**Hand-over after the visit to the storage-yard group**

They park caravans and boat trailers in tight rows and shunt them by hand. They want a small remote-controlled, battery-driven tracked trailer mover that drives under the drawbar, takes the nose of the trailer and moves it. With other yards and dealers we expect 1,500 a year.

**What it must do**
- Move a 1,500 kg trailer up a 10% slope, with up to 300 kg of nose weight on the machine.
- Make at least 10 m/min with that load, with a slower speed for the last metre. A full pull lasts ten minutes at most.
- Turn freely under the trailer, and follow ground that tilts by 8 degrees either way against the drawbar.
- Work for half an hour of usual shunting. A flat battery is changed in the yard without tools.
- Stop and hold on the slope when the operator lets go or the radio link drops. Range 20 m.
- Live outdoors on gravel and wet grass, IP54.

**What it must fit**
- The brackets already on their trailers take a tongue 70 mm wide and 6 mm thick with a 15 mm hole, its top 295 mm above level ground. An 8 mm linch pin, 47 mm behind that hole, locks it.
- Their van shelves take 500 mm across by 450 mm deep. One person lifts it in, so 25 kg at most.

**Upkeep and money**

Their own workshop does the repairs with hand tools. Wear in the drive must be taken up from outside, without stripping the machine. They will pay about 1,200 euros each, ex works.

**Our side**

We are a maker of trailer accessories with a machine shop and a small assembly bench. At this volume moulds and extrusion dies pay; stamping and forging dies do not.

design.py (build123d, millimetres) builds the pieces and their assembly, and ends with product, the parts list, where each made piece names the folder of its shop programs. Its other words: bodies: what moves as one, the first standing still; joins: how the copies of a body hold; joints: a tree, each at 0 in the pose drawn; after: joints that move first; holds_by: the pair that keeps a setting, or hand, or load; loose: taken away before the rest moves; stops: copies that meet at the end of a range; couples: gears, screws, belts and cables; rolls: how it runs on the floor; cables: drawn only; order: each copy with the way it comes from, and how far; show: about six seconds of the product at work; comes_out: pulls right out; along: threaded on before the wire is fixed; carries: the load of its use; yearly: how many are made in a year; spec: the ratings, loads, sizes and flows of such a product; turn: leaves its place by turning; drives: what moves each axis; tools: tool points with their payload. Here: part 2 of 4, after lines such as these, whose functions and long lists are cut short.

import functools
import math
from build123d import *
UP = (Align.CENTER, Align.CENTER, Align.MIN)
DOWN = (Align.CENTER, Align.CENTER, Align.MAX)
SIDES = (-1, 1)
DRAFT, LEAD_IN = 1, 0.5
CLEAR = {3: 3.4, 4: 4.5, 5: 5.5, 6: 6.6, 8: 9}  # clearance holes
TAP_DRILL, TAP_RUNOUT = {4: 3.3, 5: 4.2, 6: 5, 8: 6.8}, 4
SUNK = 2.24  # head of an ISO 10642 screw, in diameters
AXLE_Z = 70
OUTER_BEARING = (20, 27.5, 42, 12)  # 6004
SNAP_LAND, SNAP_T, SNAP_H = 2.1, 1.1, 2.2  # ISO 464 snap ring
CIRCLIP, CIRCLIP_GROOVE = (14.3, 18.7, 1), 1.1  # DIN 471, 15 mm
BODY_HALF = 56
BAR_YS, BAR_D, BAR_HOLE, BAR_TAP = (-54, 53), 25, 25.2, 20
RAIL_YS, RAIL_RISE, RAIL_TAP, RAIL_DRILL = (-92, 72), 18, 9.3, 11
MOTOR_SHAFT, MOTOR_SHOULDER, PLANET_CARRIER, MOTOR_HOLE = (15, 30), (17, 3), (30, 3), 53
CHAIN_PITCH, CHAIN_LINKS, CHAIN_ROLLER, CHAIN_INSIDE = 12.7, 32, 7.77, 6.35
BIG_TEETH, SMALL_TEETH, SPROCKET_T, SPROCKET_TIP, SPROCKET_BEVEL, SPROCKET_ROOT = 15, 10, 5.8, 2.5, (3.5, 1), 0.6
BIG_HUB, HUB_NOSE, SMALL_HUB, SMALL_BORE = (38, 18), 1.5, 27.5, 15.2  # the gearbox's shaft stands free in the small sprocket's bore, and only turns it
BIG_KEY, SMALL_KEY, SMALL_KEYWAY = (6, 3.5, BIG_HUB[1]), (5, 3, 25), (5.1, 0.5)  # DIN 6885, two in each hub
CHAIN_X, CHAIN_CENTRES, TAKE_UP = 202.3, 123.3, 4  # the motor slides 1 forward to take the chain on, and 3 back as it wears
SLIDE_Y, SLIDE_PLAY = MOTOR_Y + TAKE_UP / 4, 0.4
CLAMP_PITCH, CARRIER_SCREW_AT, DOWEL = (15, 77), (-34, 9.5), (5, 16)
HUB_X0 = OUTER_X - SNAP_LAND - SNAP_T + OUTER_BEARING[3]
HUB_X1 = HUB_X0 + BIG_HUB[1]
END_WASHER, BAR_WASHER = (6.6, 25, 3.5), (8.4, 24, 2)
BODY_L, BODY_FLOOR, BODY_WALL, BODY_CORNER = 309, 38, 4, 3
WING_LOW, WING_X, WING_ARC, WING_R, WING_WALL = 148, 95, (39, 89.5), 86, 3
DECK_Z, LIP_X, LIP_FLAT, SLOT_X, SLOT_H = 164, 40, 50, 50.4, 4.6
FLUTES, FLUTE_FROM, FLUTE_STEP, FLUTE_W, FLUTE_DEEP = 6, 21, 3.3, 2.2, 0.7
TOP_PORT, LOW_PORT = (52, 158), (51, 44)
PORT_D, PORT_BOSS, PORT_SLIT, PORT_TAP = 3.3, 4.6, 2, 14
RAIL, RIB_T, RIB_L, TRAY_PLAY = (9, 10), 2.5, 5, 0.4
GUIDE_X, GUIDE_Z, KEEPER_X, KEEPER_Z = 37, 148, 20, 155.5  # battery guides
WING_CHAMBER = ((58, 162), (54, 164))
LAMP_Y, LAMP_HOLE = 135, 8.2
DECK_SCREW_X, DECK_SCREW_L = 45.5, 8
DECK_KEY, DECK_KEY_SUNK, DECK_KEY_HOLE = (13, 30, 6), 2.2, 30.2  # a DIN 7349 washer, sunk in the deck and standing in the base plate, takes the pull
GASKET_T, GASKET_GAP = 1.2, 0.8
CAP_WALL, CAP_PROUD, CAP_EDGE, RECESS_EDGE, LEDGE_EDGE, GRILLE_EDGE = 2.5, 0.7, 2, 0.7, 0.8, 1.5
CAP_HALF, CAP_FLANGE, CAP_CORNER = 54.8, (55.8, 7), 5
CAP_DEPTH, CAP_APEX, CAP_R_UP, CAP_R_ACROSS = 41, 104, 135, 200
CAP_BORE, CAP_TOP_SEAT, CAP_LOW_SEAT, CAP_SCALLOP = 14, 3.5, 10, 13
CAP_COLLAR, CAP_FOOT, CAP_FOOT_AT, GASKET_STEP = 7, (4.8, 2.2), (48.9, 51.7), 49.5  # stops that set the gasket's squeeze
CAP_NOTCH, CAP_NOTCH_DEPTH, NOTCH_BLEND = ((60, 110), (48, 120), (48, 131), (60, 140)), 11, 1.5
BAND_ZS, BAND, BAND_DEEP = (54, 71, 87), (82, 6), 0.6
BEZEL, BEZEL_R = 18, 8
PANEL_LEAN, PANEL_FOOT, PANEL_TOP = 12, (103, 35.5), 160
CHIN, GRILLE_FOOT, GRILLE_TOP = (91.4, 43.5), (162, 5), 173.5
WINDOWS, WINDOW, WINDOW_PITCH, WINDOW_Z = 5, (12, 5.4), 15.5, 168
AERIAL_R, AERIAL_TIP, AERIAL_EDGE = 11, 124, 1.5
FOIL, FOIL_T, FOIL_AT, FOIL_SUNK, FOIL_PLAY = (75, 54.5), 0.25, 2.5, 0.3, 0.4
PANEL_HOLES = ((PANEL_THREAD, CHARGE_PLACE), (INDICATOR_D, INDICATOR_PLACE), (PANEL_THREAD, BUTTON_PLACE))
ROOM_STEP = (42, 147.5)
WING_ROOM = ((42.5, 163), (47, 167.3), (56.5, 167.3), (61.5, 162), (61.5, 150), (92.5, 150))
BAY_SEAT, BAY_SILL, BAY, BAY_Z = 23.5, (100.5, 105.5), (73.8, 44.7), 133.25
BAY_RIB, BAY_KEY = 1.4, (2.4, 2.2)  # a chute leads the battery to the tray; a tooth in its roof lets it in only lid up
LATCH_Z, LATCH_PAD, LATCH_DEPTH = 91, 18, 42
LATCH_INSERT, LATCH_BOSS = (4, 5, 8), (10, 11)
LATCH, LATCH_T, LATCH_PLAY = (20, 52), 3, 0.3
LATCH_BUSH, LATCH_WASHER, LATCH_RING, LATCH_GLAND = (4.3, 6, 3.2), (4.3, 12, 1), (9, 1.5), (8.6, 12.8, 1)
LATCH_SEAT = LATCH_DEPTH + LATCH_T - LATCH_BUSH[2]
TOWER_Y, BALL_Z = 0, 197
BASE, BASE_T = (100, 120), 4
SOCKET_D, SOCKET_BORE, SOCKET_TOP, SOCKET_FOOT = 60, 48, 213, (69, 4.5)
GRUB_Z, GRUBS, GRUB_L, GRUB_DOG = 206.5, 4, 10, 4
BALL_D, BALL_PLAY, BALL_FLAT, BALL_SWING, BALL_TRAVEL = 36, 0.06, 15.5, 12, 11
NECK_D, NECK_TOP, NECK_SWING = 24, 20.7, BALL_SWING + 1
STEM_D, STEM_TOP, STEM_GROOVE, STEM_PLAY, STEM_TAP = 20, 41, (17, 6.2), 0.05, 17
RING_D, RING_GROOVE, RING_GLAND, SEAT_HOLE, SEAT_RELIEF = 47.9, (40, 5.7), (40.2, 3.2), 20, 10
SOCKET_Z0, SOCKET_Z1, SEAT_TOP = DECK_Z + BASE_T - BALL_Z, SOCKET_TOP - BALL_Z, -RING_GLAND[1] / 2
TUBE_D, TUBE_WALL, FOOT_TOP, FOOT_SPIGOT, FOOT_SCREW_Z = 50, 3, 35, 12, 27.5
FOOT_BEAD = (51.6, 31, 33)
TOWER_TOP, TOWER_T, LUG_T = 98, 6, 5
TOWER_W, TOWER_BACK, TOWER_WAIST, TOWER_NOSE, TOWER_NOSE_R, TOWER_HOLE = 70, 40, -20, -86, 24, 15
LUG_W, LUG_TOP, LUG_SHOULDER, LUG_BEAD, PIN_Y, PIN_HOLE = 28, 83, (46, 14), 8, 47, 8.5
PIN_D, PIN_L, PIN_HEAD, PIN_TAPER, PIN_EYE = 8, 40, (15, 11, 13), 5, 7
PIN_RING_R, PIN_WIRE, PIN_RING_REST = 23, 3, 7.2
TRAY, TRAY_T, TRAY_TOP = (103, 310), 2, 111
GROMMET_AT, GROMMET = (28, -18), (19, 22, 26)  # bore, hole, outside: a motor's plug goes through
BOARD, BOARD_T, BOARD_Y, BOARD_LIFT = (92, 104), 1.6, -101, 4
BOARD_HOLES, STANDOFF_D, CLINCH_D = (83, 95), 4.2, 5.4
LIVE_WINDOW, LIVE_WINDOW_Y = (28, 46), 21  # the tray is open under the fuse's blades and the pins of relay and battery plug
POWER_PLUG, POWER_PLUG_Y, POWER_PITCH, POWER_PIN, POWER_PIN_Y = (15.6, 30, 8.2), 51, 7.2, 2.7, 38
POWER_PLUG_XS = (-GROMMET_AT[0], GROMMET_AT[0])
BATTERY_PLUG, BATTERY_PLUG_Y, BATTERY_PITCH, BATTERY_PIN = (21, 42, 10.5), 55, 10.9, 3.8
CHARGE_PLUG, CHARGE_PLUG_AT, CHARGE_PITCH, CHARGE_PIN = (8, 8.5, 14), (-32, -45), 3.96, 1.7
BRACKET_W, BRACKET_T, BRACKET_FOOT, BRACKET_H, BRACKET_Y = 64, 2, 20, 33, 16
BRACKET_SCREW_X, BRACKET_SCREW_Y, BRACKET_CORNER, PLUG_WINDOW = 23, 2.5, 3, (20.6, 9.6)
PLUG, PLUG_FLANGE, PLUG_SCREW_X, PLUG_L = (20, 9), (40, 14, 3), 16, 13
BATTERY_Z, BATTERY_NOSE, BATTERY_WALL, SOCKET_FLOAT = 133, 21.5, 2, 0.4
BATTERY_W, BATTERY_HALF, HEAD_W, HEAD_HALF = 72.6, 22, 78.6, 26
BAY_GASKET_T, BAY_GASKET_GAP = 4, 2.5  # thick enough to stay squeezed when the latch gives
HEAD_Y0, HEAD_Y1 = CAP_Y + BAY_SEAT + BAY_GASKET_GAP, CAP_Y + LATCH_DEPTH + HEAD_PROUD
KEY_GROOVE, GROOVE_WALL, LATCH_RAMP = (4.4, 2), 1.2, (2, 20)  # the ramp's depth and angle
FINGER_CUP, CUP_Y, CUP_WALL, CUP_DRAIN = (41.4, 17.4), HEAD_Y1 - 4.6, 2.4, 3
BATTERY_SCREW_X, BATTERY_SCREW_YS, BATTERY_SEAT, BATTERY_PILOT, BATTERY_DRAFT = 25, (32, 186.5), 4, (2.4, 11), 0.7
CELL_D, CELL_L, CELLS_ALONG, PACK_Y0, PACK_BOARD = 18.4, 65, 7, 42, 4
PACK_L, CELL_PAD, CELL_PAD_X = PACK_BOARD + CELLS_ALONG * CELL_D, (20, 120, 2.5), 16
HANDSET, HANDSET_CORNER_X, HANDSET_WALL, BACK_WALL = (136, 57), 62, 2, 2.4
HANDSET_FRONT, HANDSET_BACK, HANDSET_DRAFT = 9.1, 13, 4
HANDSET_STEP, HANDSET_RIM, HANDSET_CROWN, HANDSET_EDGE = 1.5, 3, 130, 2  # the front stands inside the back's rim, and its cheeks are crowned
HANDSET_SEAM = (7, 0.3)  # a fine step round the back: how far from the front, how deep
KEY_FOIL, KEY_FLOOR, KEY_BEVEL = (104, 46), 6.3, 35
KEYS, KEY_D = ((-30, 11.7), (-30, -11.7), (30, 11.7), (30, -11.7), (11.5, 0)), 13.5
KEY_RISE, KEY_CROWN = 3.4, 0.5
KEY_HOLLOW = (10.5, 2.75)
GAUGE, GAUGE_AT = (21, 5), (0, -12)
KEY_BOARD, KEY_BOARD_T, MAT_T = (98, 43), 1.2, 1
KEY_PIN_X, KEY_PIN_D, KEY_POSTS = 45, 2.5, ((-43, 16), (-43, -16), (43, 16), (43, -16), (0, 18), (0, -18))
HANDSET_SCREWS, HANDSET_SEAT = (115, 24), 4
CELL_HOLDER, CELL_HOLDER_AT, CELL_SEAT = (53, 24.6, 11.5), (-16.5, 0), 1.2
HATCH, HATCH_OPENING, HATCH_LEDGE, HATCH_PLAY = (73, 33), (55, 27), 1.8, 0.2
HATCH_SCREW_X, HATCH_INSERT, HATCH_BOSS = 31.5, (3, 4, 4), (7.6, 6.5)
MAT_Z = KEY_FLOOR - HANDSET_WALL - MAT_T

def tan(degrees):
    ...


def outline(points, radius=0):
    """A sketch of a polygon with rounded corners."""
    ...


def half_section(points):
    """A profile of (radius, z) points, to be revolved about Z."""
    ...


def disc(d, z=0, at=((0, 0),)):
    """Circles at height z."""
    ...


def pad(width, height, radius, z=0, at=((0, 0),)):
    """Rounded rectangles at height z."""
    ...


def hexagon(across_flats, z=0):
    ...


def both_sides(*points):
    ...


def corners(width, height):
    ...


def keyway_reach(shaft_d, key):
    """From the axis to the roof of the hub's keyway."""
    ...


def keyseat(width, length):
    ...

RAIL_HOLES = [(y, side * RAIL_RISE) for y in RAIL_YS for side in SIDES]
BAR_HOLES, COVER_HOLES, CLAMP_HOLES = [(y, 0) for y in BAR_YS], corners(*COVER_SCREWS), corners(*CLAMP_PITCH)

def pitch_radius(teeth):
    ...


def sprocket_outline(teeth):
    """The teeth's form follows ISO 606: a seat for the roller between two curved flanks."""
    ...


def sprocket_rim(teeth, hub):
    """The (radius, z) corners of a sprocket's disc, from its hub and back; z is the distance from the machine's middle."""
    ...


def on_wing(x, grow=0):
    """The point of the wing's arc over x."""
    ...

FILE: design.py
@functools.cache
def body_outline():
    """The right half of the body's outside, with the deck channel."""
    with BuildSketch() as half:
        with BuildLine():
            Polyline(on_wing(LIP_FLAT), (LIP_X, on_wing(LIP_FLAT)[1]), (LIP_X, DECK_Z + SLOT_H), (SLOT_X, DECK_Z + SLOT_H), (SLOT_X, DECK_Z), (0, DECK_Z),
                     (0, BODY_FLOOR), (BODY_HALF, BODY_FLOOR), (BODY_HALF, WING_LOW), (WING_X, WING_LOW), on_wing(WING_X))
            RadiusArc(on_wing(LIP_FLAT), on_wing(WING_X), WING_R)
        make_face()
        for corner, radius in (((BODY_HALF, BODY_FLOOR), BODY_CORNER), ((BODY_HALF, WING_LOW), 2), ((WING_X, WING_LOW), 1), (on_wing(WING_X), 1), ((LIP_X, on_wing(LIP_FLAT)[1]), 0.5)):
            fillet(half.vertices().sort_by_distance(corner)[0], radius)
    return half.sketch


@functools.cache
def body_section():
    inside, floor, roof = BODY_HALF - BODY_WALL, BODY_FLOOR + BODY_WALL, DECK_Z - BODY_WALL
    hanging = (Align.MIN, Align.MIN)
    with BuildSketch() as ribs:
        with Locations(*[(inside, AXLE_Z + side * RAIL_RISE) for side in SIDES]):
            RectangleRounded(2 * RAIL[0], RAIL[1], 1)  # take the inner plates' screws
        with Locations((inside, TRAY_TOP - TRAY_T - RIB_T / 2), (inside, TRAY_TOP + TRAY_PLAY + RIB_T / 2)):
            RectangleRounded(2 * RIB_L, RIB_T, 0.8)  # the tray's slot
        for x, z in ((GUIDE_X, GUIDE_Z), (KEEPER_X, KEEPER_Z)):
            with Locations((x, z)):
                RectangleRounded(RIB_T, roof + 2 - z, 0.8, align=hanging)
        with Locations(TOP_PORT, LOW_PORT):
            Circle(PORT_BOSS)
    with BuildSketch() as section:
        add(body_outline())
        with Locations((0, floor)):
            Rectangle(inside, roof - floor, align=hanging, mode=Mode.SUBTRACT)
        add(ribs.sketch)
        add(body_outline(), mode=Mode.INTERSECT)
        with BuildSketch(mode=Mode.SUBTRACT) as chamber:
            (x0, _), (x1, _) = WING_CHAMBER
            tip = WING_X - WING_WALL - 2
            with BuildLine():
                Polyline(on_wing(tip, -WING_WALL - FLUTE_DEEP), (tip, WING_LOW + WING_WALL), (x0, WING_LOW + WING_WALL), *WING_CHAMBER, on_wing(x1, -WING_WALL - FLUTE_DEEP))
                RadiusArc(on_wing(x1, -WING_WALL - FLUTE_DEEP), on_wing(tip, -WING_WALL - FLUTE_DEEP), WING_R - WING_WALL - FLUTE_DEEP)
            make_face()
            fillet(chamber.vertices(), 1)
        with Locations(WING_ARC), PolarLocations(WING_R, FLUTES, 90 - FLUTE_FROM, -FLUTES * FLUTE_STEP):
            RectangleRounded(2 * FLUTE_DEEP, FLUTE_W, 0.4, mode=Mode.SUBTRACT)
        for port, way in ((TOP_PORT, 215), (LOW_PORT, 165)):
            with Locations(Location(port, way)):
                Circle(PORT_D / 2, mode=Mode.SUBTRACT)
                Rectangle(PORT_BOSS + 0.5, PORT_SLIT, align=(Align.MIN, Align.CENTER), mode=Mode.SUBTRACT)
        mirror(about=Plane.YZ)
    return section.sketch


def make_body():
    """z runs toward the front."""
    with BuildPart() as body:
        extrude(body_section(), BODY_L / 2, both=True)
        for side in SIDES:
            extrude(disc(4, side * BODY_L / 2, both_sides(TOP_PORT, LOW_PORT)), -side * PORT_TAP, mode=Mode.SUBTRACT)  # M4
        with BuildSketch(Plane((0, AXLE_Z, 0), x_dir=(0, 0, -1), z_dir=(1, 0, 0))):
            with Locations((SLIDE_Y, 0)):
                SlotCenterToCenter(TAKE_UP, MOTOR_HOLE)
            with Locations(*BAR_HOLES):
                Circle(BAR_HOLE / 2)
        extrude(amount=BODY_HALF, both=True, mode=Mode.SUBTRACT)
        with Locations(*[Plane((side * BODY_HALF, AXLE_Z + rise, -y), z_dir=(side, 0, 0)) for side in SIDES for y, rise in RAIL_HOLES]):
            Cylinder(5 / 2, RAIL_TAP, align=DOWN, mode=Mode.SUBTRACT)  # M5, blind, so that no water gets in
            Cylinder(TAP_DRILL[5] / 2, RAIL_DRILL, align=DOWN, mode=Mode.SUBTRACT)
        with Locations(Plane((0, DECK_Z, -TOWER_Y), z_dir=(0, 1, 0))):
            Cylinder(DECK_KEY_HOLE / 2, DECK_KEY_SUNK, align=DOWN, mode=Mode.SUBTRACT)
        with Locations(*[Plane((side * DECK_SCREW_X, DECK_Z + 1, -TOWER_Y), z_dir=(0, 1, 0)) for side in SIDES]):
            Cylinder(4 / 2, 15, align=UP, mode=Mode.SUBTRACT)  # M4
        with Locations(*[Plane((0, BODY_FLOOR, side * LAMP_Y), z_dir=(0, 1, 0)) for side in SIDES]):
            Cylinder(LAMP_HOLE / 2, BODY_WALL, align=UP, mode=Mode.SUBTRACT)
    return body.part


@functools.cache
def gasket_outline():
    inside, (step_x, step_z) = BODY_HALF - BODY_WALL, ROOM_STEP
    low = LOW_PORT[0] - CAP_SCALLOP / 2, GASKET_STEP
    half = [(low[0], BODY_FLOOR + BODY_WALL), low, (inside, low[1]), (inside, step_z), (step_x, step_z), (step_x, DECK_Z - BODY_WALL)]
    window = outline(half + [(-x, y) for x, y in reversed(half)], 2)
    with BuildSketch() as gasket:
        add(body_outline())
        with Locations((LIP_X, DECK_Z)):
            Rectangle(SLOT_X - LIP_X, SLOT_H, align=(Align.MIN, Align.MIN))
        mirror(about=Plane.YZ)
        add(window, mode=Mode.SUBTRACT)
        for port, d in ((TOP_PORT, CAP_COLLAR), (LOW_PORT, CLEAR[4])):
            with Locations(*both_sides(port)):
                Circle(d / 2, mode=Mode.SUBTRACT)
    return gasket.sketch


def make_cap_gasket():
    with BuildPart() as gasket:
        extrude(gasket_outline(), GASKET_T)
    return gasket.part


# ---------------------------------------------------------------- end caps

PANEL = Plane((0, *PANEL_FOOT), x_dir=(1, 0, 0), z_dir=(0, tan(PANEL_LEAN), 1))


def panel_depth(height):
    return PANEL_FOOT[1] - (height - PANEL_FOOT[0]) * tan(PANEL_LEAN)


@functools.cache
def bulge(inset):
    """All that lies behind the cap's face, which is curved both ways."""
    r, back = CAP_R_UP - inset, CAP_DEPTH - CAP_R_ACROSS
    arc = [(CAP_APEX + rise, CAP_DEPTH - CAP_R_UP + math.sqrt(r * r - rise * rise)) for rise in (-85, 0, 85)]
    with BuildPart() as solid:
        with BuildSketch(Plane.YZ):
            with BuildLine():
                ThreePointArc(*arc)
                Polyline(arc[0], (arc[0][0], back / 2), (arc[2][0], back / 2), arc[2])
            make_face()
        revolve(axis=Axis((0, 0, back), (0, 1, 0)), revolution_arc=90)
    return solid.part.rotate(Axis((0, 0, back), (0, 1, 0)), -45)


def aerial_bulge(wall):
    """It stands upright, comes out of the leaning panel, and ends flush with the ledge."""
    edge = panel_depth(PANEL_TOP) + FOIL_SUNK
    ledge = Plane((0, PANEL_TOP, edge), z_dir=(0, GRILLE_FOOT[1] - edge, PANEL_TOP - GRILLE_FOOT[0]))
    with BuildPart() as aerial:
        with Locations(Plane((0, PANEL_FOOT[0], panel_depth(AERIAL_TIP) - AERIAL_R), z_dir=(0, 1, 0))):
            Cylinder(AERIAL_R - wall, DECK_Z - PANEL_FOOT[0], align=UP)
        split(bisect_by=ledge.offset(wall))
        if not wall:
            fillet(aerial.faces().sort_by(Axis.Y)[-1].edges(), AERIAL_EDGE)
    return aerial.part


def recess(rear, wall):
    """The hollow between the wings, with the panel or the battery's seat as its floor; with a wall, the plastic behind it as well."""
    rim = 0 if wall else FOIL_SUNK
    floor = [(BAY_SILL[0], CHIN[1]), (BAY_SILL[1], BAY_SEAT), (PANEL_TOP, BAY_SEAT)] if rear else [CHIN, *[(z, panel_depth(z) + rim) for z in (PANEL_FOOT[0], PANEL_TOP)]]
    grille = [(GRILLE_FOOT[0] + 0.2, -2)] if wall else [(GRILLE_TOP - 0.3, GRILLE_FOOT[1] - 0.5), (GRILLE_TOP, -2)]
    far = 2 * CAP_DEPTH
    with BuildSketch(Plane.YZ) as profile:
        Polygon(*floor, GRILLE_FOOT, *grille, (DECK_Z + far, -2), (DECK_Z + far, far), (floor[0][0], far), align=None)
        if wall:
            offset(amount=wall, kind=Kind.INTERSECTION)
        else:
            for corner, radius in ((floor[-1], LEDGE_EDGE), (GRILLE_FOOT, LEDGE_EDGE), (grille[0], GRILLE_EDGE)):
                fillet(profile.vertices().sort_by_distance(corner)[0], radius)
    with BuildPart() as hollow:
        extrude(profile.sketch, 2 * LIP_X, both=True)
        if rim and not rear:  # the foil lies sunk in the panel
            extrude(PANEL * pad(*[size + 2 * FOIL_PLAY for size in FOIL], 1 + FOIL_PLAY, 0, [(0, FOIL_AT + FOIL[1] / 2)]), 2 * rim, dir=(0, 0, 1))
        extrude(pad(2 * (LIP_X + wall) - 1, 2 * DECK_Z, 1, -2, [(0, CAP_APEX)]), far, taper=-DRAFT, mode=Mode.INTERSECT)
        if wall and not rear:
            add(aerial_bulge(wall), mode=Mode.SUBTRACT)
    return hollow.part


@functools.cache
def cap_outside(rear):
    tip, low = WING_X + CAP_PROUD, WING_LOW - CAP_PROUD
    with BuildSketch() as face:
        with BuildLine():
            top = on_wing(WING_ARC[0], CAP_PROUD)
            Polyline(top, (0, top[1]), (0, BODY_FLOOR + 0.5), (CAP_HALF, BODY_FLOOR + 0.5), (CAP_HALF, low), (tip, low), on_wing(tip, CAP_PROUD))
            RadiusArc(top, on_wing(tip, CAP_PROUD), WING_R + CAP_PROUD)
        make_face()
        for corner, radius in (((CAP_HALF, BODY_FLOOR), CAP_CORNER), ((CAP_HALF, low), 1.5), ((tip, low), 2.8), (on_wing(tip, CAP_PROUD), 4)):
            fillet(face.vertices().sort_by_distance(corner)[0], radius)
        mirror(about=Plane.YZ)
    with BuildPart() as skin:  # the outermost layer, from which the bands and bezels are sunk
        extrude(pad(*BAND, 1, 10, [(0, z) for z in BAND_ZS]), CAP_DEPTH, taper=-DRAFT / 2)
        with BuildSketch(Plane.XY.offset(10)) as bezel:
            with Locations(TOP_PORT):
                Rectangle(BEZEL, BEZEL - 1)
            square = bezel.vertices().sort_by(Axis((0, 0, 0), (1, 1, 0)))
            fillet([square[0], square[-1]], BEZEL_R)
            mirror(about=Plane.YZ)
        extrude(amount=CAP_DEPTH)
        add(bulge(BAND_DEEP), mode=Mode.SUBTRACT)
    with BuildPart() as notches:
        extrude(Pos(Z=CAP_NOTCH_DEPTH) * outline(CAP_NOTCH[::-1], 2), CAP_DEPTH, taper=-DRAFT)
        fillet(notches.edges().group_by(Axis.Z)[0], NOTCH_BLEND)
        mirror(about=Plane.YZ)
    with BuildPart() as cap:
        extrude(face.sketch, CAP_DEPTH + 2, taper=DRAFT)
        add(bulge(0), mode=Mode.INTERSECT)
        add(notches.part, mode=Mode.SUBTRACT)
        fillet(cap.faces().sort_by(lambda f: f.center().Z)[-1].edges(), CAP_EDGE)
        extrude(pad(2 * CAP_FLANGE[0], WING_LOW + 6 - BODY_FLOOR, CAP_CORNER, 0, [(0, (WING_LOW + 6 + BODY_FLOOR) / 2)]), CAP_FLANGE[1], taper=DRAFT)
        add(recess(rear, 0), mode=Mode.SUBTRACT)
        if not rear:
            front = cap.faces().filter_by(GeomType.REVOLUTION).sort_by(SortBy.AREA)[-1]
            fillet([edge for edge in front.edges() if abs(edge.center().X) < LIP_X + 1 and edge.center().Y > CHIN[0]], RECESS_EDGE)
            add(aerial_bulge(0))
        add(skin.part, mode=Mode.SUBTRACT)
        extrude(disc(CAP_BORE - 0.6, CAP_TOP_SEAT, both_sides(TOP_PORT)), CAP_DEPTH, taper=-DRAFT, mode=Mode.SUBTRACT)
        extrude(pad(2 * CAP_SCALLOP, 2 * CAP_SCALLOP, CAP_SCALLOP / 2, CAP_LOW_SEAT, both_sides((LOW_PORT[0] + CAP_SCALLOP / 2, LOW_PORT[1] - CAP_SCALLOP / 2))), CAP_DEPTH, taper=-3 * DRAFT, mode=Mode.SUBTRACT)
        extrude(disc(CLEAR[4], 0, both_sides(TOP_PORT, LOW_PORT)), CAP_LOW_SEAT + 1, mode=Mode.SUBTRACT)
        extrude(pad(*WINDOW, 0.5, 0, [((k - (WINDOWS - 1) / 2) * WINDOW_PITCH, WINDOW_Z) for k in range(WINDOWS)]), GRILLE_FOOT[1] + 1, taper=-DRAFT, mode=Mode.SUBTRACT)
        if rear:
            with BuildSketch(Plane.XY.offset(BAY_SEAT - CAP_WALL - 0.5)):
                with Locations((0, BAY_Z)):
                    RectangleRounded(*BAY, 1.5)
                with Locations((0, BAY_Z + BAY[1] / 2)):
                    RectangleRounded(BAY_KEY[0], 2 * BAY_KEY[1], 0.8, mode=Mode.SUBTRACT)
            extrude(amount=CAP_WALL + 1, taper=-DRAFT, mode=Mode.SUBTRACT)
            extrude(disc(LATCH_PAD, CAP_DEPTH - CAP_WALL, [(0, LATCH_Z)]), LATCH_SEAT - CAP_DEPTH + CAP_WALL, taper=DRAFT)
            extrude(disc(LATCH_INSERT[1], LATCH_SEAT, [(0, LATCH_Z)]), -LATCH_INSERT[2] - 1, mode=Mode.SUBTRACT)
            with BuildSketch(Plane.XY.offset(LATCH_SEAT)), Locations((0, LATCH_Z)):
                Circle(LATCH_GLAND[1] / 2)
                Circle(LATCH_GLAND[0] / 2, mode=Mode.SUBTRACT)
            extrude(amount=-LATCH_GLAND[2], mode=Mode.SUBTRACT)
        else:
            for d, place in PANEL_HOLES:
                centre = PANEL.from_local_coords((*place, -CAP_WALL / 2))
                extrude(disc(d + 0.9, centre.Z, [(centre.X, centre.Y)]), CAP_WALL + 1, both=True, mode=Mode.SUBTRACT)
    return cap.part


def bay_chute():
    """A trough and three ribs behind the bay's mouth, in line with the tray and the body's guides"""
    width, floor, roof = BAY[0] + 0.4, BAY_Z - BAY[1] / 2 - 0.2, BAY_Z + BAY[1] / 2 + 0.2
    with BuildPart() as chute:
        extrude(pad(width + 2 * BAY_RIB, 2 * BAY[1], 1.7 + BAY_RIB, -1, [(0, floor - BAY_RIB + BAY[1])]), BAY_SEAT, taper=-DRAFT / 2)
        extrude(pad(width, 3 * BAY[1], 1.7, -1, [(0, floor + 1.5 * BAY[1])]), BAY_SEAT, taper=DRAFT / 2, mode=Mode.SUBTRACT)
        ribs = [*both_sides((KEEPER_X + RIB_T / 2, roof + 10)), (0, roof + 10 - BAY_KEY[1])]
        extrude(pad(BAY_RIB, 20, 0.5, -1, ribs), BAY_SEAT, taper=-DRAFT / 2)
    return chute.part


@functools.cache
def cap_room(rear):
    """The cap is cored from the body's side"""
    inside, (step_x, step_z) = CAP_HALF - CAP_WALL, ROOM_STEP
    floor, deep = BODY_FLOOR + 0.5 + CAP_WALL, CAP_DEPTH + 2
    half = [(inside, floor), (inside, step_z), (step_x + 5, step_z + 1.5), (step_x, step_z + 6.5), (step_x, DECK_Z + 2)]
    scallop = 2 * (CAP_SCALLOP + CAP_WALL)
    with BuildSketch(Plane.XY.offset(-1)) as wings:
        with BuildLine():
            ends = [on_wing(WING_ROOM[k][0], CAP_PROUD - CAP_WALL) for k in (0, -1)]
            Polyline(ends[0], *WING_ROOM, ends[1])
            RadiusArc(*ends, WING_R + CAP_PROUD - CAP_WALL)
        make_face()
        fillet(wings.vertices(), 1.5)
    with BuildPart() as room:
        extrude(wings.sketch, deep, dir=(0, 0, 1))
        draft(room.faces().filter_by(Axis.Z, reverse=True), Plane.XY, DRAFT)
        mirror(about=Plane.YZ)
        extrude(Pos(Z=-1) * outline(half + [(-x, y) for x, y in reversed(half)], 1.5), deep, taper=DRAFT)
        add(recess(rear, CAP_WALL), mode=Mode.SUBTRACT)
        add(bulge(CAP_WALL + BAND_DEEP / 2), mode=Mode.INTERSECT)
        for side in SIDES:
            notch = [(side * (x - CAP_WALL), y + math.copysign(1, y - 125)) for x, y in CAP_NOTCH]
            extrude(Pos(Z=CAP_NOTCH_DEPTH - CAP_WALL) * outline(notch[::-side], 2), deep, taper=-DRAFT, mode=Mode.SUBTRACT)
        extrude(pad(scallop, scallop, scallop / 4 + 1, CAP_LOW_SEAT - CAP_WALL - 0.5, both_sides((LOW_PORT[0] + CAP_SCALLOP / 2, LOW_PORT[1] - CAP_SCALLOP / 2))), deep, taper=-3 * DRAFT, mode=Mode.SUBTRACT)
        extrude(pad(4 * PORT_BOSS, 4 * PORT_BOSS, PORT_BOSS, -1, both_sides((LOW_PORT[0] + PORT_BOSS, LOW_PORT[1] - PORT_BOSS))), CAP_LOW_SEAT, taper=-DRAFT, mode=Mode.SUBTRACT)
        extrude(pad(12, 1.6, 0.5, -1, both_sides((inside, TRAY_TOP - TRAY_T / 2))), deep, taper=-DRAFT / 2, mode=Mode.SUBTRACT)  # stops for the tray
        extrude(pad(12, CAP_FOOT[1], 0.5, -1, both_sides((inside, CAP_FOOT_AT[1]))), deep, taper=-DRAFT / 2, mode=Mode.SUBTRACT)
        if rear:
            extrude(disc(LATCH_BOSS[0], LATCH_SEAT - LATCH_BOSS[1], [(0, LATCH_Z)]), LATCH_BOSS[1], taper=-DRAFT, mode=Mode.SUBTRACT)
            add(bay_chute(), mode=Mode.SUBTRACT)
    return room.part


@functools.cache
def cap_stops():
    """Collars at the upper screws and feet beside the lower ones bear on the body"""
    with BuildPart() as stops:
        extrude(disc(CAP_COLLAR, 0, both_sides(TOP_PORT)), -GASKET_GAP)
        extrude(disc(CLEAR[4], 0, both_sides(TOP_PORT)), -GASKET_GAP, mode=Mode.SUBTRACT)
        extrude(pad(*CAP_FOOT, 0.5, 0, both_sides(CAP_FOOT_AT)), -GASKET_GAP)
    return stops.part


def make_front_cap():
    with BuildPart() as cap:
        add(cap_outside(False))
        add(cap_room(False), mode=Mode.SUBTRACT)
        add(cap_stops())
    return cap.part


def make_rear_cap():
    """The front cap's shape, with the battery's bay in place of the panel"""
    with BuildPart() as cap:
        add(cap_outside(True))
        add(cap_room(True), mode=Mode.SUBTRACT)
        add(cap_stops())
    return cap.part


@functools.cache
def panel_foil_outline():
    slope = math.radians(PANEL_LEAN)
    tip, length = (AERIAL_TIP - PANEL_FOOT[0]) / math.cos(slope), AERIAL_R / math.sin(slope)
    with BuildSketch() as foil:
        with Locations((0, FOIL_AT + FOIL[1] / 2)):
            RectangleRounded(*FOIL, 1)
        with Locations((0, tip + length)):
            Ellipse(AERIAL_R + 0.3, length + 0.5, mode=Mode.SUBTRACT)
        for d, place in PANEL_HOLES:
            with Locations(place):
                Circle(d / 2 + 0.2, mode=Mode.SUBTRACT)
    return foil.sketch


def make_panel_foil():
    with BuildPart() as foil:
        extrude(panel_foil_outline(), FOIL_T)
    return foil.part


# ---------------------------------------------------------------- socket, ball joint and tower


@functools.cache
def base_outline():
    with BuildSketch() as base:
        RectangleRounded(*BASE, 1.5)
        Circle(DECK_KEY_HOLE / 2, mode=Mode.SUBTRACT)
    return base.sketch


def make_base_plate():
    with BuildPart() as plate:
        extrude(base_outline(), BASE_T)
    return plate.part


def make_socket():
    r, bore, (foot, rise) = SOCKET_D / 2, SOCKET_BORE / 2, SOCKET_FOOT
    with BuildPart() as socket:
        revolve(half_section([(bore, SOCKET_Z0), (foot / 2, SOCKET_Z0), (foot / 2, SOCKET_Z0 + 0.5), (r, SOCKET_Z0 + rise), (r, SOCKET_Z1 - 1), (r - 1, SOCKET_Z1), (bore + LEAD_IN, SOCKET_Z1), (bore, SOCKET_Z1 - LEAD_IN)]))
        with Locations(Plane.YZ.shift_origin((0, 0, GRUB_Z - BALL_Z)), Plane.XZ.shift_origin((0, 0, GRUB_Z - BALL_Z))):
            Cylinder(8 / 2, foot, mode=Mode.SUBTRACT)  # M8
    return socket.part


def make_ball_seat():
    """Tapered at its foot, where the weld draws the socket in."""
    r = RING_D / 2
    with BuildPart() as seat:
        revolve(half_section([(SEAT_HOLE / 2, SOCKET_Z0), (r - 1, SOCKET_Z0), (r, SOCKET_Z0 + SEAT_RELIEF), (r, SEAT_TOP), (SEAT_HOLE / 2, SEAT_TOP)]))
        Sphere((BALL_D + BALL_PLAY) / 2, mode=Mode.SUBTRACT)
    return seat.part


def throat(z):
    """Radius of the cone that clears the stud's neck."""
    return NECK_D / 2 / math.cos(math.radians(NECK_SWING)) + z * tan(NECK_SWING)


def make_ball_ring():
    r, (groove, width), z = RING_D / 2, RING_GROOVE, GRUB_Z - BALL_Z
    with BuildPart() as ring:
        revolve(half_section([(RING_GLAND[0] / 2, SEAT_TOP), (r - LEAD_IN, SEAT_TOP), (r, SEAT_TOP + LEAD_IN), (r, z - width / 2), (groove / 2, z - width / 2), (groove / 2, z + width / 2), (r, z + width / 2),
                              (r, SOCKET_Z1 - LEAD_IN), (r - LEAD_IN, SOCKET_Z1), (throat(SOCKET_Z1), SOCKET_Z1), (throat(-SEAT_TOP), -SEAT_TOP), (RING_GLAND[0] / 2, -SEAT_TOP)]))
        Sphere(BALL_D / 2 + BALL_PLAY, mode=Mode.SUBTRACT)
    return ring.part

def make_ball_stud():
    stem, (groove, width) = (STEM_D - STEM_PLAY) / 2, STEM_GROOVE
    with BuildPart() as stud:
        Sphere(BALL_D / 2)
        split(bisect_by=Plane.XY.offset(-BALL_FLAT))
        revolve(half_section([(0, 0), (NECK_D / 2, 0), (NECK_D / 2, NECK_TOP), (stem, NECK_TOP), (stem, FOOT_SCREW_Z - width / 2), (groove / 2, FOOT_SCREW_Z - width / 2), (groove / 2, FOOT_SCREW_Z + width / 2),
                              (stem, FOOT_SCREW_Z + width / 2), (stem, STEM_TOP - 1), (stem - 1, STEM_TOP), (0, STEM_TOP)]))
        extrude(disc(8, STEM_TOP), -STEM_TAP, mode=Mode.SUBTRACT)  # M8
        extrude(disc(TAP_DRILL[8], STEM_TOP), -STEM_TAP - TAP_RUNOUT, mode=Mode.SUBTRACT)
    return stud.part


def make_tower_foot():
    """At full swing its coned rim lands flat on the socket's rim, 27 mm from the ball's centre; a screw into the stem keeps it from being prised off"""
    r, spigot, top, (bead, low, crest) = TUBE_D / 2, TUBE_D / 2 - TUBE_WALL - 0.15, FOOT_TOP + FOOT_SPIGOT, FOOT_BEAD
    land, roof = (NECK_TOP * math.cos(math.radians(BALL_SWING)) - SOCKET_Z1) / math.sin(math.radians(BALL_SWING)), STEM_TOP + LEAD_IN
    with BuildPart() as foot:
        revolve(half_section([(STEM_D / 2 + LEAD_IN, NECK_TOP), (land, NECK_TOP), (r, NECK_TOP + (r - land) * tan(BALL_SWING)), (r, low), (bead / 2, crest), (r, FOOT_TOP), (spigot, FOOT_TOP), (spigot, top - 1), (spigot - 1, top),
                              (CLEAR[8] / 2, top), (CLEAR[8] / 2, roof), (STEM_D / 2, roof), (STEM_D / 2, NECK_TOP + LEAD_IN)]))
        with Locations(Plane.YZ.shift_origin((0, 0, FOOT_SCREW_Z))):
            Cylinder(6 / 2, TUBE_D, align=UP, mode=Mode.SUBTRACT)  # M6
    return foot.part


def make_tower_tube():
    with BuildPart() as tube:
        with BuildSketch(Plane.XY.offset(FOOT_TOP)):
            Circle(TUBE_D / 2)
            Circle(TUBE_D / 2 - TUBE_WALL, mode=Mode.SUBTRACT)
        extrude(amount=TOWER_TOP - TOWER_T - FOOT_TOP)
    return tube.part


@functools.cache
def tower_outline():
    """The tongue that slides into the trailer's bracket, with the upper lug for the pin."""
    side, nose_y = TOWER_W / 2, TOWER_NOSE + TOWER_NOSE_R
    flank_r = ((nose_y - TOWER_WAIST) ** 2 + side ** 2 - TOWER_NOSE_R ** 2) / (2 * (side - TOWER_NOSE_R))
    meet = Vector(0, nose_y) + Vector(flank_r - side, nose_y - TOWER_WAIST).normalized() * TOWER_NOSE_R
    with BuildSketch() as plate:
        with BuildLine():
            Polyline((0, TOWER_NOSE), (0, TOWER_BACK), (side, TOWER_BACK), (side, TOWER_WAIST))
            RadiusArc((side, TOWER_WAIST), meet, flank_r)
            RadiusArc(meet, (0, TOWER_NOSE), TOWER_NOSE_R)
        make_face()
        fillet(plate.vertices().sort_by_distance((side, TOWER_BACK))[0], 3)
        mirror(about=Plane.YZ)
        SlotCenterPoint((0, TOWER_BACK - 5), (0, PIN_Y), LUG_W)
        Circle(TOWER_HOLE / 2, mode=Mode.SUBTRACT)
        with Locations((0, PIN_Y)):
            Circle(PIN_HOLE / 2, mode=Mode.SUBTRACT)
    return plate.sketch


def make_tower_plate():
    with BuildPart() as plate:
        extrude(tower_outline(), TOWER_T)
    return plate.part


@functools.cache
def lug_outline():
    width, root = LUG_SHOULDER
    with BuildSketch() as lug:
        SlotCenterPoint((0, TOWER_BACK - 5), (0, PIN_Y), LUG_W)
        with Locations((0, TOWER_BACK)):
            RectangleRounded(width, TOWER_BACK - root, 2, align=(Align.CENTER, Align.MAX))
        with Locations(*both_sides((math.sqrt(TUBE_D ** 2 / 4 - root ** 2), root))):
            Circle(LUG_BEAD / 2)
        Circle(TUBE_D / 2, mode=Mode.SUBTRACT)
        with Locations((0, PIN_Y)):
            Circle(PIN_HOLE / 2, mode=Mode.SUBTRACT)
    return lug.sketch


def make_tower_lug():
    with BuildPart() as lug:
        extrude(lug_outline(), LUG_T)
    return lug.part


def make_linch_pin():
    d, flats, height = PIN_HEAD
    with BuildPart() as pin:
        with BuildSketch(Plane.XY.offset(height)):
            Circle(d / 2)
            Rectangle(flats, d, mode=Mode.INTERSECT)
        extrude(amount=-height, taper=PIN_TAPER)
        chamfer(pin.edges().group_by(Axis.Z)[-1], 0.8)
        Cylinder(PIN_D / 2, PIN_L, align=DOWN)
        chamfer(pin.edges().sort_by(Axis.Z)[0], 1.5)
        with Locations(Plane.YZ.shift_origin((0, 0, PIN_EYE))):
            Cylinder(PIN_WIRE / 2 + 0.45, d, mode=Mode.SUBTRACT)
    return pin.part


def make_linch_ring():
    """It hangs from its pivot at the origin."""
    with BuildPart() as ring:
        with Locations(Plane.XZ.shift_origin((0, 0, 0.35 - PIN_RING_R))):
            Torus(PIN_RING_R, PIN_WIRE / 2)
    return ring.part


# ---------------------------------------------------------------- tray, boards and battery

STANDOFFS = [(x, BOARD_Y + y) for x, y in corners(*BOARD_HOLES)]
BRACKET_SCREWS = both_sides((BRACKET_SCREW_X, BRACKET_SCREW_Y))
BATTERY_SCREWS = both_sides(*[(BATTERY_SCREW_X, y) for y in BATTERY_SCREW_YS])


@functools.cache
def tray_outline():
    """It slides into the body's slots, cools the board and is the battery's floor."""
    with BuildSketch() as tray:
        RectangleRounded(*TRAY, 2)
        with Locations((0, BOARD_Y + LIVE_WINDOW_Y)):
            RectangleRounded(*LIVE_WINDOW, 3, mode=Mode.SUBTRACT)
        for d, at in ((GROMMET[1], both_sides(GROMMET_AT)), (STANDOFF_D, STANDOFFS), (CLINCH_D, BRACKET_SCREWS)):
            with Locations(*at):
                Circle(d / 2, mode=Mode.SUBTRACT)
    return tray.sketch


def make_tray():
    with BuildPart() as tray:
        extrude(tray_outline(), TRAY_T)
    return tray.part


def make_plug_bracket():
    t, front, level = BRACKET_T, BRACKET_Y - BRACKET_FOOT, BATTERY_Z - TRAY_TOP
    with BuildPart() as bracket:
        with BuildSketch(Plane.YZ) as angle:
            Polygon((front, 0), (BRACKET_Y, 0), (BRACKET_Y, BRACKET_H), (BRACKET_Y - t, BRACKET_H), (BRACKET_Y - t, t), (front, t), align=None)
            for corner, radius in (((BRACKET_Y, 0), 2 * t), ((BRACKET_Y - t, t), t)):
                fillet(angle.vertices().sort_by_distance(corner)[0], radius)
        extrude(amount=BRACKET_W / 2, both=True)
        fillet(bracket.edges().filter_by(Axis.Z).group_by(Axis.Y)[0] + bracket.edges().filter_by(Axis.Y).group_by(Axis.Z)[-1], BRACKET_CORNER)
        extrude(disc(CLEAR[4], 0, BRACKET_SCREWS), t, mode=Mode.SUBTRACT)
        with BuildSketch(Plane.XZ.offset(-BRACKET_Y)), Locations((0, level)):
            RectangleRounded(*PLUG_WINDOW, 1)
            with GridLocations(2 * PLUG_SCREW_X, 0, 2, 1):
                Circle(CLEAR[3] / 2)
        extrude(amount=t, mode=Mode.SUBTRACT)
    return bracket.part


def make_control_board():
    with BuildPart() as board:
        extrude(pad(*BOARD, 2), BOARD_T)
        extrude(disc(3.2, 0, corners(*BOARD_HOLES)), BOARD_T, mode=Mode.SUBTRACT)
        extrude(disc(POWER_PIN, 0, [(x + pole * POWER_PITCH / 2, POWER_PIN_Y) for x in POWER_PLUG_XS for pole in SIDES]), BOARD_T, mode=Mode.SUBTRACT)
        extrude(disc(BATTERY_PIN, 0, both_sides((BATTERY_PITCH / 2, POWER_PIN_Y))), BOARD_T, mode=Mode.SUBTRACT)
        extrude(disc(CHARGE_PIN, 0, [(CHARGE_PLUG_AT[0] + pole * CHARGE_PITCH / 2, CHARGE_PLUG_AT[1]) for pole in SIDES]), BOARD_T, mode=Mode.SUBTRACT)
    return board.part


def make_handset_board():
    with BuildPart() as board:
        extrude(pad(*KEY_BOARD, 2), KEY_BOARD_T)
        extrude(disc(KEY_PIN_D + 0.2, 0, both_sides((KEY_PIN_X, 0))), KEY_BOARD_T, mode=Mode.SUBTRACT)
    return board.part


def battery_plan(width, y0, y1, inset=0, z=0):
    return pad(width - 2 * inset, y1 - y0 - 2 * inset, 3.5 - inset if width < HEAD_W else 3 - inset, z, [(0, (y0 + y1) / 2)])


def latch_ramp(inset=0):
    """The head's rear edge is cut back, so that the latch rides up it and draws the battery home."""
    deep, angle = LATCH_RAMP
    return Plane((0, HEAD_Y1 - deep, HEAD_HALF), z_dir=(0, -1, -tan(angle))).offset(inset)


@functools.cache
def battery_outside(lid):
    """Half of the case, open side down. The screws go in through the shell; the lid has the groove for the bay's tooth, and a cup for two fingers."""
    (cup_w, cup_l), (groove_w, groove_h) = FINGER_CUP, KEY_GROOVE
    with BuildPart() as shell:
        extrude(battery_plan(BATTERY_W, BATTERY_NOSE, HEAD_Y0 + 6), BATTERY_HALF, taper=DRAFT)
        fillet(shell.edges().group_by(Axis.Z)[-1], 2.5)
        if lid:
            extrude(pad(groove_w, 2 * HEAD_Y0, 1, BATTERY_HALF - groove_h, [(0, 5)]), groove_h + 1, taper=-5 * DRAFT, mode=Mode.SUBTRACT)
        extrude(battery_plan(HEAD_W, HEAD_Y0, HEAD_Y1), HEAD_HALF, taper=BATTERY_DRAFT)
        split(bisect_by=latch_ramp())
        fillet(shell.edges().group_by(Axis.Z)[-1], 1)
        if lid:
            extrude(pad(cup_w + 2 * CUP_WALL, cup_l + 2 * CUP_WALL, 4 + CUP_WALL, 0, [(0, CUP_Y)]), HEAD_HALF, taper=BATTERY_DRAFT)
            extrude(pad(cup_w, cup_l, 4, BATTERY_WALL, [(0, CUP_Y)]), HEAD_HALF, taper=-BATTERY_DRAFT, mode=Mode.SUBTRACT)
            extrude(disc(CUP_DRAIN, 0, [(0, HEAD_Y1 + CUP_DRAIN / 2 + 0.5)]), BATTERY_WALL, mode=Mode.SUBTRACT)
            extrude(disc(3.2, BATTERY_PILOT[1] + BATTERY_WALL, BATTERY_SCREWS), HEAD_HALF, taper=-BATTERY_DRAFT, mode=Mode.SUBTRACT)
        else:
            extrude(disc(6, BATTERY_SEAT, BATTERY_SCREWS), HEAD_HALF, taper=-BATTERY_DRAFT, mode=Mode.SUBTRACT)
            extrude(disc(3.2, 0, BATTERY_SCREWS), HEAD_HALF, mode=Mode.SUBTRACT)
    return shell.part


@functools.cache
def battery_room(lid):
    roof, middle, (cup_w, cup_l), (groove_w, groove_h) = BATTERY_HALF - BATTERY_WALL, PACK_Y0 + PACK_L / 2, FINGER_CUP, KEY_GROOVE
    with BuildPart() as room:
        extrude(battery_plan(BATTERY_W, BATTERY_NOSE, HEAD_Y0 + 8, BATTERY_WALL, -1), roof + 1, taper=DRAFT)
        extrude(battery_plan(HEAD_W, HEAD_Y0, HEAD_Y1, BATTERY_WALL, -1), HEAD_HALF - BATTERY_WALL + 1, taper=BATTERY_DRAFT)
        split(bisect_by=latch_ramp(BATTERY_WALL))
        extrude(pad(PLUG[0] + 2 * SOCKET_FLOAT + 0.2, 3 * BATTERY_WALL, 0.5, -1, [(0, BATTERY_NOSE + 1)]), PLUG[1] / 2 + SOCKET_FLOAT + 1, taper=DRAFT)  # the socket floats in this notch
        extrude(disc(5.8 if lid else 9, -1, BATTERY_SCREWS), HEAD_HALF, taper=-BATTERY_DRAFT, mode=Mode.SUBTRACT)
        extrude(pad(CELL_L / 2, 1.4, 0.4, roof / 2, [(0, middle + side * (PACK_L / 2 + 0.9)) for side in SIDES]), roof / 2 + 1, taper=-BATTERY_DRAFT, mode=Mode.SUBTRACT)
        if lid:
            extrude(disc(BATTERY_PILOT[0], -1, BATTERY_SCREWS), BATTERY_PILOT[1] + 1, taper=BATTERY_DRAFT)
            extrude(pad(groove_w + 2 * GROOVE_WALL, 2 * HEAD_Y0, 1, BATTERY_HALF - groove_h - GROOVE_WALL, [(0, 5)]), HEAD_HALF, taper=-25, mode=Mode.SUBTRACT)
            extrude(pad(cup_w + 2 * BATTERY_WALL, cup_l + 2 * BATTERY_WALL, 4 + BATTERY_WALL, -1, [(0, CUP_Y)]), HEAD_HALF, taper=-BATTERY_DRAFT, mode=Mode.SUBTRACT)
    return room.part


def make_battery_shell():
    with BuildPart() as shell:
        add(battery_outside(False))
        add(battery_room(False), mode=Mode.SUBTRACT)
    return shell.part


def make_battery_lid():
    with BuildPart() as lid:
        add(battery_outside(True))
        add(battery_room(True), mode=Mode.SUBTRACT)
    return lid.part


@functools.cache
def bay_gasket_outline():
    with BuildSketch() as gasket:
        RectangleRounded(HEAD_W + 0.2, 2 * HEAD_HALF, 2)
        RectangleRounded(BATTERY_W, 2 * BATTERY_HALF, 2.5, mode=Mode.SUBTRACT)
    return gasket.sketch


def make_bay_gasket():
    with BuildPart() as gasket:
        extrude(bay_gasket_outline(), BAY_GASKET_T)
    return gasket.part


@functools.cache
def latch_outline():
    """A balanced turn button over the battery's head, whose ramp leads it on."""
    with BuildSketch() as latch:
        RectangleRounded(*LATCH, 6)
        Circle((LATCH_BUSH[1] + LATCH_PLAY) / 2, mode=Mode.SUBTRACT)
    return latch.sketch


def make_battery_latch():
    with BuildPart() as latch:
        extrude(latch_outline(), LATCH_T)
    return latch.part


# ---------------------------------------------------------------- handset


def handset_outline(inset=0.0, z=0.0):
    x, y = HANDSET_CORNER_X, HANDSET[1] / 2
    with BuildSketch(Plane.XY.offset(z)) as face:
        with BuildLine():
            for side in SIDES:
                Line((-x, side * y), (x, side * y))
                ThreePointArc((side * x, -y), (side * HANDSET[0] / 2, 0), (side * x, y))
        make_face()
        fillet(face.vertices(), 5)
        if inset:
            offset(amount=-inset)
    return face.sketch


def gauge_outline(grow, z):
    return pad(GAUGE[0] + grow, GAUGE[1] + grow, 2.4, z, [GAUGE_AT])


def crown(inset):
    """All that lies under the front's face, which is curved from top to bottom."""
    with BuildPart() as solid:
        with Locations(Plane.YZ.shift_origin((0, 0, HANDSET_FRONT - HANDSET_CROWN))):
            Cylinder(HANDSET_CROWN - inset, 2 * HANDSET[0])
    return solid.part


@functools.cache
def handset_front_outside():
    below = KEY_FLOOR - HANDSET_WALL - 0.5
    with BuildPart() as shell:
        extrude(handset_outline(HANDSET_STEP), HANDSET_FRONT + 1, taper=HANDSET_DRAFT)
        add(crown(0), mode=Mode.INTERSECT)
        fillet(shell.faces().sort_by(Axis.Z)[-1].edges(), HANDSET_EDGE)
        with BuildSketch(Plane.XZ.shift_origin((0, 0, KEY_FLOOR))):  # the foil's bed slopes up to the cheeks
            Trapezoid(KEY_FOIL[0] + 0.6 + 2 * HANDSET_FRONT * tan(KEY_BEVEL), HANDSET_FRONT, 90 - KEY_BEVEL, rotation=180, align=(Align.CENTER, Align.MAX))
        extrude(amount=KEY_FOIL[1] / 2 + 0.3, both=True, mode=Mode.SUBTRACT)
        extrude(disc(KEY_D + 0.6, below, KEYS), HANDSET_FRONT, mode=Mode.SUBTRACT)
        extrude(gauge_outline(0.4, below), HANDSET_FRONT, mode=Mode.SUBTRACT)
    return shell.part


@functools.cache
def handset_front_room():
    screws = corners(*HANDSET_SCREWS)
    with BuildPart() as room:
        extrude(handset_outline(HANDSET_STEP + HANDSET_WALL, -1), HANDSET_FRONT + 1, taper=HANDSET_DRAFT)
        add(crown(HANDSET_WALL), mode=Mode.INTERSECT)
        extrude(pad(KEY_FOIL[0] + 4, HANDSET[1], 1, KEY_FLOOR - HANDSET_WALL), HANDSET_FRONT, taper=-25, mode=Mode.SUBTRACT)
        extrude(disc(5, -1, screws), HANDSET_FRONT + 1, taper=-DRAFT, mode=Mode.SUBTRACT)
        extrude(disc(1.7, -1, screws), HANDSET_FRONT - HANDSET_WALL + 0.5)
        extrude(disc(KEY_PIN_D, MAT_Z - KEY_BOARD_T - 0.5, both_sides((KEY_PIN_X, 0))), HANDSET_FRONT, mode=Mode.SUBTRACT)
    return room.part


def make_handset_front():
    with BuildPart() as shell:
        add(handset_front_outside())
        add(handset_front_room(), mode=Mode.SUBTRACT)
    return shell.part


HATCH_SCREWS, HATCH_Z = [(CELL_HOLDER_AT[0] + side * HATCH_SCREW_X, 0) for side in SIDES], HANDSET_BACK - BACK_WALL


@functools.cache
def handset_back_outside():
    """Built open side down, as the front is; the hatch over the cells lies flush in it"""
    screws, (_, insert_d, insert_l), (seam, step) = corners(*HANDSET_SCREWS), HATCH_INSERT, HANDSET_SEAM
    with BuildPart() as shell:
        extrude(handset_outline(), seam, taper=HANDSET_DRAFT)
        extrude(handset_outline(step), HANDSET_BACK, taper=HANDSET_DRAFT)
        fillet(shell.edges().group_by(Axis.Z)[-1], 3)
        extrude(disc(4.8, HANDSET_SEAT, screws), HANDSET_BACK, taper=-DRAFT, mode=Mode.SUBTRACT)
        extrude(disc(2.5, 0, screws), HANDSET_BACK, mode=Mode.SUBTRACT)
        extrude(pad(*[size + 2 * HATCH_PLAY for size in HATCH], 4 + HATCH_PLAY, HATCH_Z, [CELL_HOLDER_AT]), BACK_WALL, taper=-DRAFT, mode=Mode.SUBTRACT)
        extrude(pad(*HATCH_OPENING, 2, HATCH_Z - HATCH_LEDGE, [CELL_HOLDER_AT]), HATCH_LEDGE, taper=-DRAFT, mode=Mode.SUBTRACT)
        extrude(disc(insert_d, HATCH_Z, HATCH_SCREWS), -insert_l - 1, mode=Mode.SUBTRACT)
    return shell.part


@functools.cache
def handset_back_room():
    with BuildPart() as room:
        extrude(handset_outline(BACK_WALL), HATCH_Z, taper=HANDSET_DRAFT)
        fillet(room.edges().group_by(Axis.Z)[-1], 1)
        extrude(disc(7.6, 0, corners(*HANDSET_SCREWS)), HANDSET_BACK, taper=-DRAFT, mode=Mode.SUBTRACT)
        extrude(pad(*[size + 2 * HATCH_LEDGE for size in HATCH], 4 + HATCH_LEDGE, HATCH_Z - HATCH_LEDGE, [CELL_HOLDER_AT]), BACK_WALL, taper=-20, mode=Mode.SUBTRACT)
        extrude(disc(HATCH_BOSS[0], HATCH_Z - HATCH_BOSS[1], HATCH_SCREWS), HATCH_BOSS[1], taper=-DRAFT, mode=Mode.SUBTRACT)
    return room.part


@functools.cache
def handset_back_ribs():
    """The rim round the front, and the posts that press the board on the key mat."""
    with BuildPart() as ribs:
        extrude(handset_outline(), -HANDSET_RIM, taper=2 * DRAFT)
        fillet(ribs.edges().group_by(Axis.Z)[0], 0.6)
        extrude(handset_outline(HANDSET_STEP - 0.1), -HANDSET_RIM, mode=Mode.SUBTRACT)
        extrude(disc(2.6, KEY_BOARD_T - MAT_Z, KEY_POSTS), HATCH_Z + MAT_Z - KEY_BOARD_T, taper=-DRAFT)
    return ribs.part


def make_handset_back():
    with BuildPart() as shell:
        add(handset_back_outside())
        add(handset_back_room(), mode=Mode.SUBTRACT)
        add(handset_back_ribs())
    return shell.part


def make_handset_hatch():
    with BuildPart() as hatch:
        extrude(pad(*HATCH, 4), BACK_WALL, taper=DRAFT)
        with Locations(*[(side * HATCH_SCREW_X, 0, BACK_WALL) for side in SIDES]):
            CounterSinkHole(CLEAR[3] / 2, SUNK * 3 / 2, counter_sink_angle=90)
    return hatch.part


@functools.cache
def key_mat_outside():
    with BuildPart() as mat:
        extrude(pad(*KEY_BOARD, 2), MAT_T)
        extrude(disc(KEY_D, 0, KEYS), KEY_RISE + KEY_CROWN)
        chamfer(mat.edges().group_by(Axis.Z)[-1], KEY_CROWN - 0.1)
        extrude(gauge_outline(0, 0), MAT_T + HANDSET_WALL + FOIL_T)
        extrude(disc(KEY_PIN_D + 0.2, 0, both_sides((KEY_PIN_X, 0))), MAT_T, mode=Mode.SUBTRACT)
    return mat.part


@functools.cache
def key_mat_room():
    """Hollows for the switches and the gauge's lamps"""
    with BuildPart() as room:
        extrude(disc(KEY_HOLLOW[0], -1, KEYS), KEY_HOLLOW[1] + 1, taper=DRAFT)
        extrude(pad(GAUGE[0] - 2, GAUGE[1] - 2, 1, -1, [GAUGE_AT]), 3, taper=DRAFT)
    return room.part


def make_key_mat():
    with BuildPart() as mat:
        add(key_mat_outside())
        add(key_mat_room(), mode=Mode.SUBTRACT)
    return mat.part


@functools.cache
def key_foil_outline():
    window = gauge_outline(0.4, 0)
    with BuildSketch() as foil:
        RectangleRounded(*KEY_FOIL, 0.8)
        with Locations(*KEYS):
            Circle(KEY_D / 2 + 0.3, mode=Mode.SUBTRACT)
        add(window, mode=Mode.SUBTRACT)
    return foil.sketch


def make_key_foil():
    with BuildPart() as foil:
        extrude(key_foil_outline(), FOIL_T)
    return foil.part


# ---------------------------------------------------------------- bought parts

KEY_SIZE = {3: 2, 4: 2.5, 5: 3, 6: 4, 8: 5}  # hexagon sockets
BUTTON_HEAD, CAP_HEAD = {4: 7.6, 5: 9.5, 8: 14}, {4: 7, 6: 10, 8: 13}


def shank(d, length):
    return [(0, -length), (0.4 * d, -length), (d / 2, 0.1 * d - length)]


def make_button_screw(d, length):
    r, high = BUTTON_HEAD[d] / 2, 0.55 * d
    with BuildPart() as screw:
        with BuildSketch(Plane.XZ):
            with BuildLine():
                Polyline((0.4 * d, high), (0, high), *shank(d, length), (d / 2, 0), (r, 0), (r, 0.15 * high))
                RadiusArc((0.4 * d, high), (r, 0.15 * high), 1.1 * d)
            make_face()
        revolve()
        extrude(hexagon(KEY_SIZE[d], high), -0.6 * high, mode=Mode.SUBTRACT)
    return screw.part


def make_cap_screw(d, length):
    with BuildPart() as screw:
        revolve(half_section([*shank(d, length), (d / 2, 0), (CAP_HEAD[d] / 2, 0), (CAP_HEAD[d] / 2, 0.9 * d), (CAP_HEAD[d] / 2 - 0.1 * d, d), (0, d)]))
        extrude(hexagon(0.75 * d, d), -d / 2, mode=Mode.SUBTRACT)
    return screw.part


def make_countersunk_screw(d, length):
    with BuildPart() as screw:
        revolve(half_section([*shank(d, length), (d / 2, (1 - SUNK) * d / 2), (SUNK * d / 2, 0), (0, 0)]))
        extrude(hexagon(KEY_SIZE[d]), -0.44 * d, mode=Mode.SUBTRACT)
    return screw.part


def make_pan_screw(d, length, pointed=False):
    tip = [(0, -length), (0.1 * d, -length), (d / 2, 0.8 * d - length)] if pointed else shank(d, length)
    with BuildPart() as screw:
        revolve(half_section([*tip, (d / 2, 0), (0.94 * d, 0), (0.94 * d, 0.45 * d), (0.6 * d, 0.8 * d), (0, 0.8 * d)]))
        with Locations((0, 0, 0.8 * d)), PolarLocations(0, 2, angular_range=180):
            Box(d, d / 5, 0.4 * d, align=DOWN, mode=Mode.SUBTRACT)
    return screw.part


def make_set_screw(d, length):
    with BuildPart() as screw:
        revolve(half_section([*shank(d, length), (d / 2, 0), (0, 0)]))
        extrude(hexagon(d / 2), -0.6 * d, mode=Mode.SUBTRACT)
    return screw.part


def make_dog_screw():
    """ISO 7435 M8 x 10."""
    root = GRUB_DOG - GRUB_L
    with BuildPart() as screw:
        revolve(half_section([(0, -GRUB_L), (2.75, -GRUB_L), (2.75, root), (3.4, root), (4, root + 0.6), (4, -0.6), (3.4, 0), (0, 0)]))
        Box(8, 1.2, 2.5, align=DOWN, mode=Mode.SUBTRACT)
    return screw.part


def make_nut(d, across_flats, height):
    with BuildPart() as nut:
        extrude(hexagon(across_flats), height)
        Hole(d / 2)
    return nut.part


def make_ring(bore, outside, height):
    with BuildPart() as ring:
        Cylinder(outside / 2, height, align=UP)
        Hole(bore / 2)
    return ring.part


def make_end_washer():
    with BuildPart() as washer:
        Cylinder(END_WASHER[1] / 2, END_WASHER[2], align=DOWN)
        CounterSinkHole(END_WASHER[0] / 2, SUNK * 6 / 2, counter_sink_angle=90)
    return washer.part


def make_circlip():
    with BuildPart() as clip:
        add(make_ring(*CIRCLIP))
        Box(CIRCLIP[1], 2, CIRCLIP[2], align=Align.MIN, mode=Mode.SUBTRACT)
    return clip.part


def make_insert(bore, outside, length):
    with BuildPart() as insert:
        Cylinder(outside / 2, length, align=DOWN)
        Hole(bore / 2)
    return insert.part


def make_o_ring(bore, cord):
    with BuildPart() as ring:
        Torus((bore + cord) / 2, cord / 2)
    return ring.part


def ball_path(bearing, play=0):
    bore, _, outside, width = bearing
    return Pos(Z=width / 2) * Torus((bore + outside) / 4, (outside - bore) / 8 + play, mode=Mode.PRIVATE)


def make_inner_ring(bearing):
    bore, inner, _, width = bearing
    with BuildPart() as ring:
        add(make_ring(bore, inner, width))
        add(ball_path(bearing, 0.05), mode=Mode.SUBTRACT)
    return ring.part


def make_outer_ring(bearing, snap_ring=True):
    _, inner, outside, width = bearing
    with BuildPart() as ring:
        Cylinder(outside / 2, width, align=UP)
        chamfer(ring.edges().filter_by(GeomType.CIRCLE), 0.3)
        if snap_ring:
            extrude(disc(outside + 2 * SNAP_H, SNAP_LAND), SNAP_T)
        Hole(inner / 2 + 0.35)
        add(ball_path(bearing))
    return ring.part


def make_big_key():
    width, _, length = BIG_KEY
    with BuildPart() as key:
        Box(length, width, width, align=UP)
    return key.part


def make_round_key(key):
    width, _, length = key
    with BuildPart() as part:
        extrude(keyseat(width, length), width)
    return part.part


def make_dowel():
    d, length = DOWEL
    with BuildPart() as dowel:
        Cylinder(d / 2, length, align=UP)
        chamfer(dowel.edges().filter_by(GeomType.CIRCLE), LEAD_IN)
    return dowel.part


def make_big_sprocket():
    """The hub's noses clear the bearing's outer ring."""
    (hub, length), bore, nose = BIG_HUB, OUTER_BEARING[0] / 2, OUTER_BEARING[1] / 2
    inner, outer = ([(bore, end), (nose, end), (nose, end - side * HUB_NOSE), (hub / 2, end - side * HUB_NOSE)] for side, end in zip(SIDES, (HUB_X0, HUB_X1)))
    with BuildPart() as sprocket:
        revolve(half_section(inner + sprocket_rim(BIG_TEETH, hub) + outer[::-1]))
        extrude(Pos(Z=HUB_X0) * sprocket_outline(BIG_TEETH), length, mode=Mode.INTERSECT)
        with Locations((0, 0, HUB_X0)):
            Box(2 * keyway_reach(OUTER_BEARING[0], BIG_KEY), BIG_KEY[0], length, align=UP, mode=Mode.SUBTRACT)
    return sprocket.part


def chain_pins():
    """The pins' places, from the front of the big sprocket over the top."""
    big, small = pitch_radius(BIG_TEETH), pitch_radius(SMALL_TEETH)
    wrap = 90 + math.degrees(math.asin((big - small) / CHAIN_CENTRES))
    front = [Vector(-big, 0).rotate(Axis.Z, -360 * k / BIG_TEETH) for k in range(math.ceil(wrap / 360 * BIG_TEETH) + 1)]
    rear = [Vector(small, 0).rotate(Axis.Z, 360 * k / SMALL_TEETH) + Vector(CHAIN_CENTRES, 0) for k in range(math.ceil((180 - wrap) / 360 * SMALL_TEETH), -1, -1)]
    steps = CHAIN_LINKS // 2 + 2 - len(front) - len(rear)
    top = front + [front[-1] + (rear[0] - front[-1]) * k / steps for k in range(1, steps)] + rear
    return top + [Vector(p.X, -p.Y) for p in top[-2:0:-1]]
